**Hand-over after the customer visit: compact air cylinder**

The customer builds clamping, lifting and feeding stations for a large car maker, which reopens prices every year. They want a compact pneumatic cylinder: double acting, single rod, 25 mm bore, 50 mm stroke (+1/0). Volume is 20,000 a year. It is a middle-priced product, but its cost must be able to fall. Other strokes will probably follow, and they won't pay for new forming tools each time.

**Work**
- At 0.5 MPa: push 17 kg or pull 13 kg, at up to 102 mm/s.
- Up to 500 mm/s with 0.7 kg moving in all. Flow controls on the station keep the end blow within 0.09 J.
- Highest pressure 1.0 MPa, proof 1.5 MPa.
- 5 N sideways on the extended rod tip. Heavier loads have their own guides.
- Ten million double strokes.

**Fit**
- Pocket 45 mm square. Only one side is open for hoses, so both ports go there, threaded 10-32 UNF.
- Held by four M5 x 75 socket screws on a 28 mm square, passing right through from either end. Heads sunk, with at least 8 mm of screw left for the station's plate.
- Rod end: female 1/4-28 UNF, at least 10 mm of thread, held by a 10 mm spanner. Retracted, the tip stands at least 4 mm in front of the body.
- At most 250 g, since many ride on moving slides.

**Surroundings**
- Indoors, 0 to 60 °C, filtered air, shielded from chips and coolant.
- The stations sense position themselves, so no switches.
- Seals must be changeable at the bench with hand tools.

We have the usual general machine shop: sheet metal, welding, milling, turning, grinding, moulding and assembly. Suppliers cover castings, forgings, extrusions, springs, seals, standard parts and surface treatment.

---

**What the brief comes down to**

The bore gives 491 mm² of piston area, or 245 N of push at 0.5 MPa. I load a cylinder to 70% of its force and keep the rest for friction and speed control. That leaves 172 N, and 17 kg needs 167 N.

Three loads matter:
- Pressure: 1.5 MPa x 491 mm² = 736 N at proof.
- The end blow: 0.09 J, metal on metal, at both ends.
- 5 N sideways at full reach.

The screws settle the length. With heads sunk 7 mm, 8 mm of projecting screw allows a body of at most 75 + 7 - 8 = 74 mm.

**1. One block, not a tube with end caps**

A tube between caps needs tie rods, and the station's screws already take the four corners. So the body is one block with the screws running through it. A die-cast block would need a die for each stroke. An extruded section only needs another saw length, so the body is 6063-T6 extrusion.

**2. A blind bore, closed at the front only**

A hollow section with a rear disc would save about 92 g of chips per body (492 mm² x 69 mm x 0.0027 g/mm³). But the disc needs a seal, and its joint takes a blow at every return. Held by a ring, it also adds a 1.8 mm lip and a 1.3 mm groove. The body then reaches 75.6 mm and leaves only 6.4 mm of screw. I bore the block blind and accept the chips.

Length from the front face: lip 1.8, ring groove 1.3, collar 8.4, travel 50, piston 7.5, rear wall 3.5. The sum is 72.5 mm, which leaves 9.5 mm of screw.

**3. The section: 40 mm square, with troughs**

- Counterbores of 9 mm on the 28 mm square span 37 mm, so a 40 mm side leaves 1.5 mm outside them.
- Troughs 4 mm deep take about 256 mm² out of the section, or 50 g. Without them the unit would weigh about 265 g and miss the limit.
- A 10 mm rib stays in one trough. The trough floor lies only 3 mm from the undercut bore, too little for a port thread; the rib gives 5 mm of thread.

**4. Ports that the piston seal never crosses at work**

Retracted, the piston's seal groove starts 6.9 mm from the rear face. A 4.05 mm port hole at 5.5 mm would reach 7.5 mm if it ran straight into the bore, and the seal would rub on its edge. So each port ends in a flat floor and goes on as a 1.5 mm drilling.

Each drilling opens in a 26 mm undercut with a 30° ramp to the bore. The free piston seal is 25.8 mm across, so it passes the front drilling at assembly without touching it.

**5. Rod diameter: 12 mm**

A 10 mm rod has no metal for flats that fit a 10 mm spanner. A 14 mm rod pulls 0.7 x 0.5 x (491 - 154) = 118 N, which is 12 kg and too little. At 12 mm the pull is 0.7 x 189 = 132 N against 128 N for 13 kg. The rod is 304 stainless, ground to 11.97 mm.

**6. Guiding without bushes**

At full stroke the tip is 59 mm from the middle of the guide, and the piston's rear land is 13 mm behind it. So 5 N becomes 5 x 59 / 13 = 23 N on the land and 28 N on the guide. Each bears about 0.35 MPa. So I let the rod slide directly in a hard-anodised 6061 collar, and the piston's lands run in the hard-anodised bore. Whether they last the 1000 km of ten million double strokes isn't shown; a wear test must decide.

A wiper is the other option. A 3 mm groove for one would nearly halve the 6.7 mm guide. The station is shielded, so I leave it out.

**7. Piston joined by press and rivet**

A screwed joint needs locking and its own seal. Instead the rod's 7.04 mm spigot is pressed into a 7 mm hole and riveted into a countersink, 0.3 mm below the stop face. The price is that rod and piston are replaced together.

**8. Stops that let air in**

Flat faces would meet and shut the air out. A pad 0.5 mm high on the piston's rear and another on the collar make the only contact. Until air crept under them, whole pads would let 0.5 MPa push with only 0.5 x (491 - 254) = 118 N and pull with 0.5 x (491 - 284) = 104 N. So two slots cross each pad, 6 mm wide and 0.3 mm deep. They leave 76 mm² of the piston's pad in contact and 74 mm² of the collar's. The push then starts with 0.5 x (491 - 76) = 207 N and the pull with 0.5 x (378 - 74) = 152 N. The loads take 167 and 128 N, and I allow 25 and 19 N for the seals' friction, as much as 0.05 MPa overcomes. That is 192 and 147 N in all.

The price is less face to bear the blow. Only 46 mm² of the collar's pad lies outside the rod seal's groove, and the 3.8 kN of section 9 would press on it with 83 MPa, still to be tested. The rear wall has a 1.5 mm corner radius. Its outside recess is only 20 mm wide, so the station's plate backs the wall close to the 18 mm pad.

**9. Collar held by a circlip**

A threaded collar needs two threads and a lock against the blows. A DIN 472 26 x 1.2 ring needs one groove. Less the ring's gap, its shoulder has about 45 mm², so proof pressure puts 736 / 45 = 16 MPa on it. The blow is the harder case: I estimate 3.8 kN, about 85 MPa, still to be tested.

The flange stops 0.15 mm short of the ring groove, so the ring always springs in.

**Making**

- **Body:** extruded and sawn; ends, screw holes, counterbores and ports machined; bore, undercuts, seat and ring groove turned in one chucking; tumbled, honed, hard anodised, bore polished. It is cut to 25.04 mm and closes to 25.015 mm under the coat.
- **Collar:** turned from 6061-T6 bar, with guide and seal grooves in one chucking; pad slots milled and deburred; hard anodised.
- **Piston:** turned from 6061-T6 bar; pad slots milled and deburred; trivalent chromate.
- **Rod:** turned, flats milled, ground centreless, deburred, passivated.
- **Bought:** nitrile U-cup 12 x 16 x 2.5, nitrile piston seal 25 x 18 x 2.3, O-ring 22 x 1.5, circlip, label.

There are no cables. Two hoses from the station's valve are the whole supply.

**Assembly**

1. Press the piston on the rod and rivet it.
2. Grease the piston seal and stretch it into its groove.
3. Fit the U-cup in the collar, lips toward the piston, and the O-ring outside.
4. Slide the collar over the rod's tip.
5. Push the set into the greased bore. The 26 mm seat is wider than both outer seals, so, held central, they clear the ring groove.
6. Close the circlip with pliers and let it spring in.
7. Test for leaks, free travel and stroke, then stick on the label.

For service, the circlip comes out and all three seals follow with the rod.

**Check against the brief**

| Target | Verdict |
|---|---|
| Stroke 50 +1/0 | Nominally 50.25 mm, as the piston presses the collar out against the ring. Not shown until the bumper and the length tolerances of body, collar and piston are fixed: together they may take 0.25 mm |
| 17 kg push, 13 kg pull | Met in mid-travel: 167 of 172 N, 128 of 132 N. Not shown from the stops: 192 of 207 N, 147 of 152 N, with friction only estimated. Breakaway friction is to be measured there; above 40 N pushing or 24 N pulling, the slots must be widened |
| 102 mm/s with 17 kg | Within the blow limit: 0.089 J with the rod's own mass |
| End blow 0.09 J | Not met at the rear stop when bolted by the front face, until the bumper is in; then to be tested, at both ends and both mountings |
| 500 mm/s | To be tested: 245 cm³/s through a 1.5 mm drilling is about 139 m/s |
| 1.0 MPa, proof 1.5 MPa | To be tested |
| 5 N side load | Pressure is low; wear to be tested |
| Pocket 45 mm | Met: 40 mm, plus 0.1 mm of label |
| 250 g | Met: about 215 g |
| Screws, 8 mm left | Met: 9.5 mm, heads sunk at either end |
| Ports on one side | Met |
| Rod thread, spanner, tip | Met: 12 mm of thread, 10 mm flats, tip 5 mm out |
| 0 to 60 °C | Suits nitrile; to be tested |
| Seal change | Met, with circlip pliers |
| Other strokes | Met: same section, new body and rod lengths |
| Ten million double strokes | Not met when bolted by the front face, as the rear wall would tire; otherwise to be tested |
| Price | Not costed; the cost at 20,000 a year, and where it can fall, must be worked out before release |

**Weak spots**
- Bolted by its front face, the body has no plate behind the rear wall. I estimate 165 MPa at the rear drilling under the full blow, against a yield of 170 MPa. That leaves no fatigue margin: the alternating half, 83 MPa, is already above the 70 MPa or so that 6063-T6 endures in the long run. The estimate takes the blow as even round the pad, and the slots, which gather it in four places, can add to it. So this mounting is tested first, and the rear face is the better one to bolt down. The rear stop needs an elastic bumper that leaves the pad's slots open to the air, its thickness worked out for ten million blows and a full 50 mm of stroke; it may cost some of the 1.5 mm of screw we have to spare.
- Between the ring groove and the front counterbores the wall is 1.7 mm. Its stress under the front blow has yet to be calculated, before release.
- Pressed out against the ring, the collar's nose can stand 0.05 mm proud of the front face, so a plate bolted there needs a rod hole wider than the 15 mm nose. I still have to ask the customer whether theirs has one.
- Without a wiper, the rod seal depends on the station's shielding.

I have yet to put the bumper into the model below, and I won't release the cylinder without it.

design.py (build123d, millimetres) builds the pieces and their assembly, and ends with product, the parts list, where each made piece names the folder of its shop programs. Its other words: bodies: what moves as one, the first standing still; joins: how the copies of a body hold; joints: a tree, each at 0 in the pose drawn; stops: copies that meet at the end of a range; order: each copy with the way it comes from, and how far; show: about six seconds of the product at work; stands: false if it is held, hung or bolted down; mounted: what a wall, door or bench holds; set: formed after fitting; yearly: how many are made in a year; spec: the ratings, loads, sizes and flows of such a product; drives: what moves each axis; tools: tool points with their payload.

FILE: design.py
"""Compact air cylinder: double acting, single rod, 25 bore, 50 stroke, through-hole mounting, female rod thread."""
import math

from build123d import *


# Ratings
BORE = 25
STROKE = 50
ROD_NOMINAL = 12
WORKING_MPA = 0.5
HIGHEST_MPA = 1.0
PROOF_MPA = 1.5
PISTON_AREA = math.pi * BORE**2 / 4
ANNULUS_AREA = PISTON_AREA - math.pi * ROD_NOMINAL**2 / 4
SIDE_LOAD = 5  # N on the extended tip; more needs a guide of the load's own

# Load and speed are separate limits: the user's flow controls keep the blow within IMPACT_J; the rear stop still needs a bumper to endure it
IMPACT_J = 0.09
TOP_SPEED = 500  # mm/s, with up to 0.7 kg moving
PAYLOAD_KG = 17  # pushed: 70% of the push at working pressure
PULLED_KG = 13  # 70% of the pull
PAYLOAD_SPEED = math.floor(1000 * math.sqrt(2 * IMPACT_J / PAYLOAD_KG))  # mm/s, with either of these loads

LEAD_ANGLE = 30  # to the axis, on every ramp that a seal passes
LEAD_SLOPE = math.tan(math.radians(LEAD_ANGLE))
EDGE_BREAK = 0.2
CHAMFER = 0.3
HARD_COAT = 0.025  # anodised on body and collar; half of it grows outward, so a bore closes by this much
COAT_ROOM = HARD_COAT + 0.015  # a fitting bore is cut so much over, and ends in the middle of H8

# Body: the extruded profile
SIDE = 40
ACROSS_CORNERS = 52
TROUGH_MOUTH = 22.5
TROUGH_DEPTH = 4
TROUGH_FLANK = 45  # degrees
RIB_W = 10
PROFILE_R = 0.5
BODY_L = 22.5 + STROKE

# Body: mounting holes for M5 socket screws, ISO 4762
BOLT_PITCH = 28
BOLT_HOLE = 5.5
COUNTERBORE_D = 9
COUNTERBORE_DEPTH = 7  # the same at the rear end

# Body: ports, No. 10-32 UNF
PORT_THREAD = 4.826
PORT_PITCH = 25.4 / 32
PORT_THREAD_DEPTH = 5
PORT_CORE = 4.05
PORT_DEPTH = 6.2
PORT_MOUTH = 5.6
PORT_DRILLING = 1.5
REAR_PORT_Z = 5.5
FRONT_PORT_Z = BODY_L - 11
PORT_HEIGHTS = (REAR_PORT_Z, FRONT_PORT_Z)
DRILLING_OFFSET = 0.5  # of the front one, from its port's axis toward the front, away from the piston seal
REAR_DRILLING_Z = REAR_PORT_Z  # on its port's axis, away from the floor's loaded corner
FRONT_DRILLING_Z = FRONT_PORT_Z + DRILLING_OFFSET

# Retaining ring, DIN 472 26 x 1.2
RING_T = 1.2
RING_B = 2.8  # width opposite the gap
RING_LUG = 4.7
RING_HOLE = 2
RING_GAP = 5.3
RING_TURN = 45

# Body: bore, collar seat and the groove for DIN 472 26 x 1.2
BORE_D = BORE + COAT_ROOM  # honed; 25 H8 once anodised
SEAT = 26
SEAT_D = SEAT + COAT_ROOM
MOUTH_D = 27
LIP = 1.8
RING_GROOVE_D = 27.2
RING_GROOVE_W = 1.3
RING_Z = BODY_L - LIP - RING_GROOVE_W
SEAT_L = 1.8  # below the groove
SEAT_Z = RING_Z - SEAT_L
STEP_L = (SEAT_D - BORE_D) / 2 / LEAD_SLOPE
MOUTH_L = (MOUTH_D - SEAT_D) / 2 / LEAD_SLOPE

# Body: each drilling opens in an undercut of the seat's diameter, so that the piston seal goes in without touching its edge
UNDERCUT_W = 1.6  # of the front one, between its ramps
REAR_UNDERCUT_TOP = 5.8  # where its ramp begins; it runs on to the floor, as the hone's run-out
FRONT_UNDERCUT_Z = FRONT_DRILLING_Z - UNDERCUT_W / 2
FRONT_UNDERCUT_TOP = FRONT_UNDERCUT_Z + UNDERCUT_W

# Body: the bore is blind, so the rear wall is one with the tube and has no joint to seal
FLOOR_Z = 3.5
FLOOR_R = 1.5  # in the floor's corner, which takes the piston's blow at every stroke
RECESS_D = 20  # little wider than the piston's pad, so that the mounting face backs the floor
RECESS_DEPTH = 0.3  # outside, so that the rear face seats on its rim

# Air reaches both piston faces at the stops
PAD_H = 0.5  # only a raised pad meets at each stop
PAD_SLOT_W = 6  # two slots cross each pad, so that the rated loads start from the stops
PAD_SLOT_DEPTH = 0.3  # no deeper than the rivet head is sunk

# Piston, from its rear pad
PISTON_L = 7.5
PISTON_D = BORE - 0.1
PISTON_PAD_D = 18  # wide, so that its blow bends the floor little
PISTON_GROOVE_Z = 3.4  # leaves the wider land at the rear, where the side load bears
PISTON_GROOVE_W = 2.5
PISTON_GROOVE_D = 18
PISTON_HOLE = 7  # reamed H7
RIVET_D = 9.6  # in a 90 degree countersink
RIVET_SUNK = 0.3  # below the pad
RIVET_H = (RIVET_D - PISTON_HOLE) / 2
COUNTERSINK_D = RIVET_D + 2 * RIVET_SUNK

# Collar, from its inner pad
COLLAR_Z = FLOOR_Z + PISTON_L + STROKE
COLLAR_PLAY = 0.08  # under the nominal bore and seat; 0.07 of play once both pieces are anodised
COLLAR_D = BORE - COLLAR_PLAY
FLANGE_D = SEAT - COLLAR_PLAY
GUIDE_D = ROD_NOMINAL + COAT_ROOM  # 12 H8 once anodised
COLLAR_FLOAT = 0.15  # lets the ring spring in at any tolerance; air lifts the collar to the ring, for a stroke of 50 +1/0
FLANGE_TOP = RING_Z - COLLAR_FLOAT - COLLAR_Z
CONE_TOP = SEAT_Z - COLLAR_Z - (SEAT_D - FLANGE_D) / 2 / LEAD_SLOPE  # its cone lies on the body's step
NOSE_D = 15
NOSE_R = 0.5  # at its root
NOSE_SUNK = 0.2  # below the body's front face
COLLAR_L = BODY_L - NOSE_SUNK - COLLAR_Z
COLLAR_PAD_D = 19  # takes the piston's blow outside the rod seal's groove
RELIEF_D = 24  # turned down under the port drilling
RELIEF_L = 1
RELIEF_END = RELIEF_L + (COLLAR_D - RELIEF_D) / 2 / LEAD_SLOPE
GASKET_GROOVE_Z = 2.8
GASKET_GROOVE_W = 2
GASKET_GROOVE_D = 22.6  # squeezes the cord by a fifth
ROD_GROOVE_Z = 1.5
ROD_GROOVE_W = 2.8
ROD_GROOVE_D = 16
THROAT_D = 12.8  # lets the air into the rod seal's U

# Piston rod, from its shoulder
ROD_Z = FLOOR_Z + PISTON_L
ROD_D = ROD_NOMINAL - 0.03  # f8 in the collar's 12 H8
ROD_OUT = 5  # beyond the front face, retracted
ROD_L = BODY_L + ROD_OUT - ROD_Z
RAMP_L = 2
ACROSS_FLATS = 10
FLAT_L = 4.5
RUN_OUT_L = (ROD_NOMINAL - ACROSS_FLATS) / 2 / LEAD_SLOPE
ROD_TURN = 50
SPIGOT_D = PISTON_HOLE + 0.04  # pressed in airtight
SPIGOT_L = PISTON_L - RIVET_SUNK
ROD_THREAD = 6.35  # 1/4-28 UNF
ROD_PITCH = 25.4 / 28
ROD_THREAD_DEPTH = 12
ROD_CORE = 5.5
ROD_CORE_DEPTH = 15
ROD_MOUTH = 7
DRILL_POINT = 140  # degrees

# Rod seal: pneumatic U-cup 12 x 16 x 2.5, drawn free, so that its lips press on rod and groove
CUP_H = 2.5
CUP_HEEL_H = 1.4
CUP_FLARE = 0.25  # each lip
CUP_LIP = 0.6
CUP_V_DEPTH = 1.1
CUP_V_R = 0.2

# Piston seal: pneumatic ring 25 x 18 x 2.3, a round crown on a wide foot, with grease pockets between ribs; drawn free
SEAL_ID = PISTON_GROOVE_D - 0.2
SEAL_OD = BORE + 0.8  # squeezed by an eighth
SEAL_W = 2.3
SEAL_FOOT_H = 1.1
SEAL_CROWN_W = 1.4
SEAL_RIB_D = 24
SEAL_RIB_W = 1.2
SEAL_RIBS = 12

# Tube gasket: O-ring 22 x 1.5
GASKET_ID = 22
GASKET_CORD = 1.5

# Label, left blank: wrapped round the corner left of the ports
LABEL_T = 0.1
LABEL_L = 26
LABEL_Z = 23
LABEL_EDGE = 14  # from the middle of each side

ON_FLOOR = (Align.CENTER, Align.CENTER, Align.MIN)


def point_length(drill_d):
    """Depth of the cone that a drill leaves."""
    return drill_d / 2 / math.tan(math.radians(DRILL_POINT / 2))


def spigot_length(riveted):
    """Before riveting, the spigot is longer by the volume of the head."""
    head = RIVET_H * (RIVET_D**2 + RIVET_D * PISTON_HOLE + PISTON_HOLE**2) / 3 / SPIGOT_D**2 - RIVET_H
    return SPIGOT_L if riveted else round(SPIGOT_L + head, 1)


def make_profile():
    """Section of the extrusion: four lobes, a trough in each side, and the port rib in the trough toward -y."""
    with BuildSketch() as profile:
        Rectangle(SIDE, SIDE)
        Circle(ACROSS_CORNERS / 2, mode=Mode.INTERSECT)
        with PolarLocations((SIDE - TROUGH_DEPTH) / 2, 4):
            Trapezoid(TROUGH_MOUTH, TROUGH_DEPTH, TROUGH_FLANK, rotation=90, mode=Mode.SUBTRACT)
        with Locations((0, -SIDE / 2)):
            Rectangle(RIB_W, TROUGH_DEPTH, align=(Align.CENTER, Align.MIN))
        fillet(profile.vertices(), PROFILE_R)
    return profile.sketch


def make_groove(inner_d, outer_d, z, width):
    """Half section of a square groove, to be revolved about z."""
    with BuildSketch(Plane.XZ) as groove:
        with Locations((inner_d / 2, z)):
            Rectangle((outer_d - inner_d) / 2, width, align=(Align.MIN, Align.MIN))
    return groove.sketch


def make_body():
    profile = make_profile()
    ring_groove = make_groove(BORE, RING_GROOVE_D, RING_Z, RING_GROOVE_W)
    bore, seat = BORE_D / 2, SEAT_D / 2
    with BuildPart() as body:
        extrude(profile, amount=BODY_L)

        # Blind bore with an undercut at each port, collar seat with a lead-in at each end, ring groove
        with BuildSketch(Plane.XZ) as section:
            Polygon((0, FLOOR_Z), (seat, FLOOR_Z), (seat, REAR_UNDERCUT_TOP), (bore, REAR_UNDERCUT_TOP + STEP_L),
                    (bore, FRONT_UNDERCUT_Z - STEP_L), (seat, FRONT_UNDERCUT_Z), (seat, FRONT_UNDERCUT_TOP), (bore, FRONT_UNDERCUT_TOP + STEP_L),
                    (bore, SEAT_Z - STEP_L), (seat, SEAT_Z), (seat, BODY_L - MOUTH_L), (MOUTH_D / 2, BODY_L), (0, BODY_L), align=None)
            fillet(section.vertices().sort_by_distance((seat, FLOOR_Z))[0], FLOOR_R)
        revolve(axis=Axis.Z, mode=Mode.SUBTRACT)
        revolve(ring_groove, axis=Axis.Z, mode=Mode.SUBTRACT)

        # Recess in the rear face
        Cylinder(RECESS_D / 2, RECESS_DEPTH, align=ON_FLOOR, mode=Mode.SUBTRACT)

        # Mounting holes, counterbored from both ends
        with Locations(Plane.XY.offset(BODY_L), Plane.YX):
            with GridLocations(BOLT_PITCH, BOLT_PITCH, 2, 2):
                CounterBoreHole(BOLT_HOLE / 2, COUNTERBORE_D / 2, COUNTERBORE_DEPTH)
                CounterSinkHole(COUNTERBORE_D / 2, COUNTERBORE_D / 2 + EDGE_BREAK, COUNTERBORE_DEPTH, 90)

        # Ports: thread, flat-bottomed core hole, drilling into the bore
        with Locations(Plane.XZ.offset(SIDE / 2)):
            with Locations(*[(0, z) for z in PORT_HEIGHTS]):
                CounterSinkHole(PORT_THREAD / 2, PORT_MOUTH / 2, PORT_THREAD_DEPTH, 90)
                Hole(PORT_CORE / 2, PORT_DEPTH)
            with Locations((0, REAR_DRILLING_Z), (0, FRONT_DRILLING_Z)):
                Hole(PORT_DRILLING / 2, SIDE / 2)
    return body.part


def make_collar():
    gasket_groove = make_groove(GASKET_GROOVE_D, BORE, GASKET_GROOVE_Z, GASKET_GROOVE_W)
    seal_groove = make_groove(ROD_NOMINAL, ROD_GROOVE_D, ROD_GROOVE_Z, ROD_GROOVE_W)
    with BuildPart() as collar:
        # Stop pad, relief, spigot, seat cone, flange and nose
        with BuildSketch(Plane.XZ) as section:
            Polygon((THROAT_D / 2, 0), (COLLAR_PAD_D / 2, 0), (COLLAR_PAD_D / 2 + PAD_H, PAD_H), (RELIEF_D / 2, PAD_H),
                    (RELIEF_D / 2, RELIEF_L), (COLLAR_D / 2, RELIEF_END),
                    (COLLAR_D / 2, CONE_TOP - STEP_L), (FLANGE_D / 2, CONE_TOP), (FLANGE_D / 2, FLANGE_TOP),
                    (NOSE_D / 2, FLANGE_TOP), (NOSE_D / 2, COLLAR_L), (GUIDE_D / 2, COLLAR_L),
                    (GUIDE_D / 2, ROD_GROOVE_Z), (THROAT_D / 2, ROD_GROOVE_Z), align=None)
            rows = section.vertices().group_by(Axis.Y)
            chamfer(rows[-1] + [rows[0].sort_by(Axis.X)[0]], CHAMFER)
            nose_root, flange_rim = rows[-2].sort_by(Axis.X)
            chamfer(section.vertices().sort_by_distance(flange_rim)[0], EDGE_BREAK)
            fillet(section.vertices().sort_by_distance(nose_root)[0], NOSE_R)
        revolve(axis=Axis.Z)
        revolve(gasket_groove, axis=Axis.Z, mode=Mode.SUBTRACT)
        revolve(seal_groove, axis=Axis.Z, mode=Mode.SUBTRACT)

        # Slots across the pad
        for turn in (0, 90):
            Box(BORE, PAD_SLOT_W, PAD_SLOT_DEPTH, rotation=(0, 0, turn), align=ON_FLOOR, mode=Mode.SUBTRACT)
    return collar.part


def make_piston():
    seal_groove = make_groove(PISTON_GROOVE_D, BORE, PISTON_GROOVE_Z, PISTON_GROOVE_W)
    with BuildPart() as piston:
        # Stop pad and the two lands
        with BuildSketch(Plane.XZ) as section:
            Polygon((0, 0), (PISTON_PAD_D / 2, 0), (PISTON_PAD_D / 2 + PAD_H, PAD_H), (PISTON_D / 2, PAD_H),
                    (PISTON_D / 2, PISTON_L), (0, PISTON_L), align=None)
            chamfer(section.vertices().sort_by_distance((PISTON_D / 2, PAD_H))[0], CHAMFER)
        revolve(axis=Axis.Z)
        revolve(seal_groove, axis=Axis.Z, mode=Mode.SUBTRACT)

        # Slots across the pad
        for turn in (0, 90):
            Box(BORE, PAD_SLOT_W, PAD_SLOT_DEPTH, rotation=(0, 0, turn), align=ON_FLOOR, mode=Mode.SUBTRACT)

        # Seat for the rod's spigot, countersunk for its rivet head
        with Locations(Plane.YX):
            CounterSinkHole(PISTON_HOLE / 2, COUNTERSINK_D / 2, counter_sink_angle=90)
        chamfer(piston.edges().group_by(Axis.Z)[-1], CHAMFER)
    return piston.part


def make_piston_rod(riveted=True):
    """The rod as riveted into the piston, or as it comes off the machines, with the head's metal still in a longer spigot."""
    with BuildPart() as rod:
        Cylinder(ROD_D / 2, ROD_L, align=ON_FLOOR)
        with BuildSketch(Plane.XZ):  # ramp for the rod seal
            Polygon((ROD_D / 2, ROD_L - RAMP_L), (ROD_D / 2, ROD_L), (ROD_D / 2 - RAMP_L * LEAD_SLOPE, ROD_L), align=None)
        revolve(axis=Axis.Z, mode=Mode.SUBTRACT)

        # Spanner flats, with a sloping run-out that spares the seal's lip
        with BuildSketch(Plane.YZ):
            Polygon((ACROSS_FLATS / 2, ROD_L), (ACROSS_FLATS / 2, ROD_L - FLAT_L),
                    (ROD_NOMINAL / 2, ROD_L - FLAT_L - RUN_OUT_L), (ROD_NOMINAL / 2, ROD_L), align=None)
            mirror(about=Plane.YZ)
        extrude(amount=ROD_NOMINAL / 2, both=True, mode=Mode.SUBTRACT)

        # Load thread
        with Locations((0, 0, ROD_L)):
            CounterSinkHole(ROD_THREAD / 2, ROD_MOUTH / 2, ROD_THREAD_DEPTH, 90)
        with BuildSketch(Plane.XZ):
            Polygon((0, ROD_L - ROD_CORE_DEPTH - point_length(ROD_CORE)), (ROD_CORE / 2, ROD_L - ROD_CORE_DEPTH),
                    (ROD_CORE / 2, ROD_L), (0, ROD_L), align=None)
        revolve(axis=Axis.Z, mode=Mode.SUBTRACT)

        # Spigot
        with Locations((0, 0, -spigot_length(riveted))):
            Cylinder(SPIGOT_D / 2, spigot_length(riveted), align=ON_FLOOR)
            if riveted:
                Cone(RIVET_D / 2, PISTON_HOLE / 2, RIVET_H, align=ON_FLOOR)
        if not riveted:
            chamfer(rod.edges().sort_by(Axis.Z)[0], CHAMFER)
    return rod.part


def make_rod_seal():
    """The heel lies on z = 0; the lips point to -z, toward the pressure."""
    inner, outer = ROD_NOMINAL / 2, ROD_GROOVE_D / 2
    root = ((inner + outer) / 2, CUP_V_DEPTH - CUP_H)
    with BuildPart() as seal:
        with BuildSketch(Plane.XZ) as section:
            Polygon((inner, 0), (inner, -CUP_HEEL_H), (inner - CUP_FLARE, -CUP_H), (inner - CUP_FLARE + CUP_LIP, -CUP_H), root,
                    (outer + CUP_FLARE - CUP_LIP, -CUP_H), (outer + CUP_FLARE, -CUP_H), (outer, -CUP_HEEL_H), (outer, 0), align=None)
            fillet(section.vertices().sort_by_distance(root)[0], CUP_V_R)
        revolve(axis=Axis.Z)
    return seal.part


def make_piston_seal():
    """Its middle plane is z = 0."""
    with BuildPart() as seal:
        with BuildSketch(Plane.XZ) as section:
            with Locations((SEAL_ID / 2, 0)):
                Rectangle(SEAL_FOOT_H, SEAL_W, align=(Align.MIN, Align.CENTER))
                Rectangle((SEAL_OD - SEAL_ID - SEAL_CROWN_W) / 2, SEAL_CROWN_W, align=(Align.MIN, Align.CENTER))
            with Locations(((SEAL_OD - SEAL_CROWN_W) / 2, 0)):
                Circle(SEAL_CROWN_W / 2)
        revolve(axis=Axis.Z)

        # Ribs steady the crown in its groove; the pockets between them hold grease
        with BuildSketch():
            with PolarLocations((SEAL_ID + SEAL_FOOT_H) / 2, SEAL_RIBS):
                Rectangle((SEAL_RIB_D - SEAL_ID - SEAL_FOOT_H) / 2, SEAL_RIB_W, align=(Align.MIN, Align.CENTER))
        extrude(amount=SEAL_W / 2, both=True)
    return seal.part


def make_tube_gasket():
    with BuildPart() as gasket:
        Torus((GASKET_ID + GASKET_CORD) / 2, GASKET_CORD / 2)
    return gasket.part


def make_retaining_ring():
    """Drawn sprung into its groove, with the gap toward -y."""
    outer = RING_GROOVE_D / 2
    reach, across = outer - RING_LUG + RING_HOLE, RING_GAP / 2 + RING_HOLE  # of a plier hole, from the axis and from the gap's middle
    turn = math.asin(across / reach)
    with BuildPart() as ring:
        with BuildSketch() as flat:
            Circle(outer + RING_B)
            with Locations((0, -0.2 * RING_B)):
                Circle(outer - 0.8 * RING_B, mode=Mode.SUBTRACT)  # the ring thins toward its lugs
            with Locations(Location((0, 0, 0), (0, 0, math.degrees(turn)))):
                with Locations((-RING_GAP / 4, -outer)):
                    Rectangle(2 * RING_HOLE + RING_GAP / 2, 2 * RING_LUG)
            mirror(about=Plane.YZ)
            Circle(outer, mode=Mode.INTERSECT)
            Rectangle(RING_GAP, 2 * outer, align=(Align.CENTER, Align.MAX), mode=Mode.SUBTRACT)
            fillet(flat.vertices(), 0.2 * RING_B)
            with Locations(*[(side * across, -reach * math.cos(turn)) for side in (-1, 1)]):
                Circle(RING_HOLE / 2, mode=Mode.SUBTRACT)
        extrude(amount=RING_T)
    return ring.part


def make_label():
    """Built about the cylinder's axis, as it lies on the lobe."""
    profile = make_profile()
    with BuildPart() as label:
        with BuildSketch():
            add(profile)
            offset(amount=LABEL_T)
            add(profile, mode=Mode.SUBTRACT)
            with Locations((-LABEL_EDGE, -LABEL_EDGE)):
                Rectangle(SIDE, SIDE, align=(Align.MAX, Align.MAX), mode=Mode.INTERSECT)
        extrude(amount=LABEL_L)
    return label.part


if __name__ == "__main__":
    assembly = Compound(children=[
        Location((0, 0, 0)) * make_body(),  # Body-1
        Location((0, 0, COLLAR_Z)) * make_collar(),  # Collar-1
        Location((0, 0, RING_Z), (0, 0, RING_TURN)) * make_retaining_ring(),  # Retaining ring-1
        Location((0, 0, COLLAR_Z + GASKET_GROOVE_Z + GASKET_GROOVE_W / 2)) * make_tube_gasket(),  # Tube gasket-1
        Location((0, 0, COLLAR_Z + ROD_GROOVE_Z + ROD_GROOVE_W)) * make_rod_seal(),  # Rod seal-1
        Location((0, 0, ROD_Z), (0, 0, ROD_TURN)) * make_piston_rod(),  # Piston rod-1
        Location((0, 0, FLOOR_Z)) * make_piston(),  # Piston-1
        Location((0, 0, FLOOR_Z + PISTON_GROOVE_Z + PISTON_GROOVE_W / 2)) * make_piston_seal(),  # Piston seal-1
        Location((0, 0, LABEL_Z)) * make_label(),  # Label-1
    ])

product = {
    "name": "Compact air cylinder, 25 bore x 50 stroke, double acting",
    "yearly": 20000,
    "pieces": {
        "Body": {"folder": "body", "material": "aluminium 6063-T6", "finish": "matt anodised aluminium"},  # hard anodised, so that the piston's lands don't gall in it
        "Collar": {"folder": "collar", "material": "aluminium 6061-T6", "finish": "anodised aluminium"},
        "Piston": {"folder": "piston", "material": "aluminium 6061-T6", "finish": "aluminium"},
        "Piston rod": {"folder": "piston_rod", "material": "stainless steel 304", "finish": "stainless steel", "set": True},
        "Rod seal": {"bought": "pneumatic rod seal 12 x 16 x 2.5, nitrile U-cup with trimmed lips, 16 bar", "material": "rubber NBR", "finish": "black rubber", "grams": 0.24},
        "Piston seal": {"bought": "pneumatic piston seal 25 x 18 x 2.3, nitrile, double acting, 16 bar", "material": "rubber NBR", "finish": "black rubber", "grams": 0.54},
        "Tube gasket": {"bought": "ORING 22x1.5", "material": "rubber NBR", "finish": "black rubber"},
        "Retaining ring": {"bought": "bore circlip DIN 472 26 x 1.2, groove 27.2 x 1.3", "material": "spring steel", "finish": "blackened spring steel", "grams": 1.6},  # phosphated carbon tool steel
        "Label": {"bought": "self-adhesive polyester label 26 x 10, blank", "material": "PET", "finish": "#c4c8cb plastic", "grams": 0.04},
    },
    "bodies": {
        "barrel": ["Body-1", "Collar-1", "Retaining ring-1", "Tube gasket-1", "Rod seal-1", "Label-1"],
        "rod": ["Piston rod-1", "Piston-1", "Piston seal-1"],
    },
    "joins": [
        ["Piston rod-1", "Piston-1", "press"],
        ["Piston rod-1", "Piston-1", "stake"],
        ["Retaining ring-1", "Body-1", "snap"],  # closed with pliers, and let spring into its groove
        ["Label-1", "Body-1", "glue"],
    ],
    # The rod is round: air drives its stroke, and it is free to spin, undriven, about the same line.
    "joints": [{"name": "stroke", "type": "turn-slide", "on": "barrel", "moves": "rod", "at": [0, 0, BODY_L], "axis": [0, 0, 1], "range": {"slide": [0, STROKE]}}],
    "stops": [
        {"joint": "stroke.slide", "at": 0, "between": ["Piston-1", "Body-1"]},
        {"joint": "stroke.slide", "at": STROKE, "between": ["Piston-1", "Collar-1"]},
    ],
    # Air is the only supply, 0.05 to 1.0 MPa from the user's 5/2 valve: the rear port extends the rod, the front port retracts it.
    # There are no cables, boards or sensors, and no brake: vented, the rod is held by its seals' friction alone.
    # The ratings are the push; the pull, on the ring round the rod, is 189 N rated and 378 N peak
    "drives": [{"joint": "stroke.slide", "by": ["Body-1", "Piston-1"], "rated": round(WORKING_MPA * PISTON_AREA), "peak": round(HIGHEST_MPA * PISTON_AREA), "speed": TOP_SPEED, "brake": False}],
    "tools": [{"on": "Piston rod-1", "at": [0, 0, BODY_L + ROD_OUT], "payload_kg": PAYLOAD_KG, "speed_with_payload": PAYLOAD_SPEED}],
    # Bore, rod and seals are greased on the way, with about 2 g of lithium soap grease that is no piece here
    "order": [
        {"put": ["Body-1"]},
        {"group": "cartridge", "steps": [
            {"put": ["Piston rod-1"]},
            {"put": ["Piston-1"], "from": [0, 0, -1], "travel": 15},  # then riveted
            {"put": ["Piston seal-1"], "from": [0, 0, -1], "travel": 15},  # stretched over the land
            {"group": "gland", "steps": [
                {"put": ["Collar-1"]},
                {"put": ["Rod seal-1"], "from": [0, 0, -1], "travel": 10},  # folded through the throat
                {"put": ["Tube gasket-1"], "from": [0, 0, -1], "travel": 10},  # stretched over the land
            ]},
            {"put": ["@gland"], "from": [0, 0, 1], "travel": 25},
        ]},
        {"put": ["@cartridge"], "from": [0, 0, 1], "travel": 75},
        {"put": ["Retaining ring-1"], "from": [0, 0, 1], "travel": 15},
        {"put": ["Label-1"], "from": [-1, -1, 0], "travel": 10},  # it comes flat and is rolled on
    ],
    "show": [
        {"move": {"stroke.slide": STROKE}, "seconds": 1.2},
        {"move": {"stroke.turn": 180}, "seconds": 1.2},
        {"move": {"stroke.slide": 0}, "seconds": 1.2},
        {"move": {"stroke.slide": STROKE}, "seconds": 0.6},
        {"move": {"stroke.slide": 0}, "seconds": 0.6},
        {"move": {"stroke.slide": STROKE}, "seconds": 0.6},
        {"move": {"stroke.slide": 0}, "seconds": 0.6},
    ],
    "stands": False,
    "mounted": ["Body-1"],  # at work, four of the user's M5 x 75 bolts hold it down; unloaded, it stands on its rear face
    "spec": {
        "size": [SIDE, SIDE, BODY_L + ROD_OUT],
        "grams": 215,  # an estimate for this bore and stroke
        "impact_joules": IMPACT_J,
        "mates": [["Body-1", f"holes {BOLT_PITCH}"], ["Body-1", "10-32"], ["Piston rod-1", "1/4-28"]],
        "work": [
            {"drive": "stroke.slide", "by": "fluid", "out": "stroke.slide", "travel": STROKE, "newtons": round(kg * 9.81), "rated": round(WORKING_MPA * area)}
            for kg, area in ((PAYLOAD_KG, PISTON_AREA), (PULLED_KG, ANNULUS_AREA))
        ],
        "loads": [
            {"in": "Body-1", "bar": 10 * PROOF_MPA},
            {"joint": "stroke.slide", "newtons": round(HIGHEST_MPA * PISTON_AREA)},
            {"on": "Piston rod-1", "newtons": SIDE_LOAD, "way": [1, 0, 0], "at": [0, 0, BODY_L + ROD_OUT]},
        ],
        "flows": [
            {"of": "air", "bar": 10 * HIGHEST_MPA, "in": [0, 1 - SIDE / 2, REAR_PORT_Z], "out": [0, (PISTON_D + SEAT_D) / 4, FLOOR_Z + FLOOR_R], "bore": 0.8},
            {"of": "air", "bar": 10 * HIGHEST_MPA, "in": [0, 1 - SIDE / 2, FRONT_PORT_Z], "out": [0, (ROD_NOMINAL + BORE) / 4, ROD_Z + 1], "bore": 0.8},
        ],
    },
}
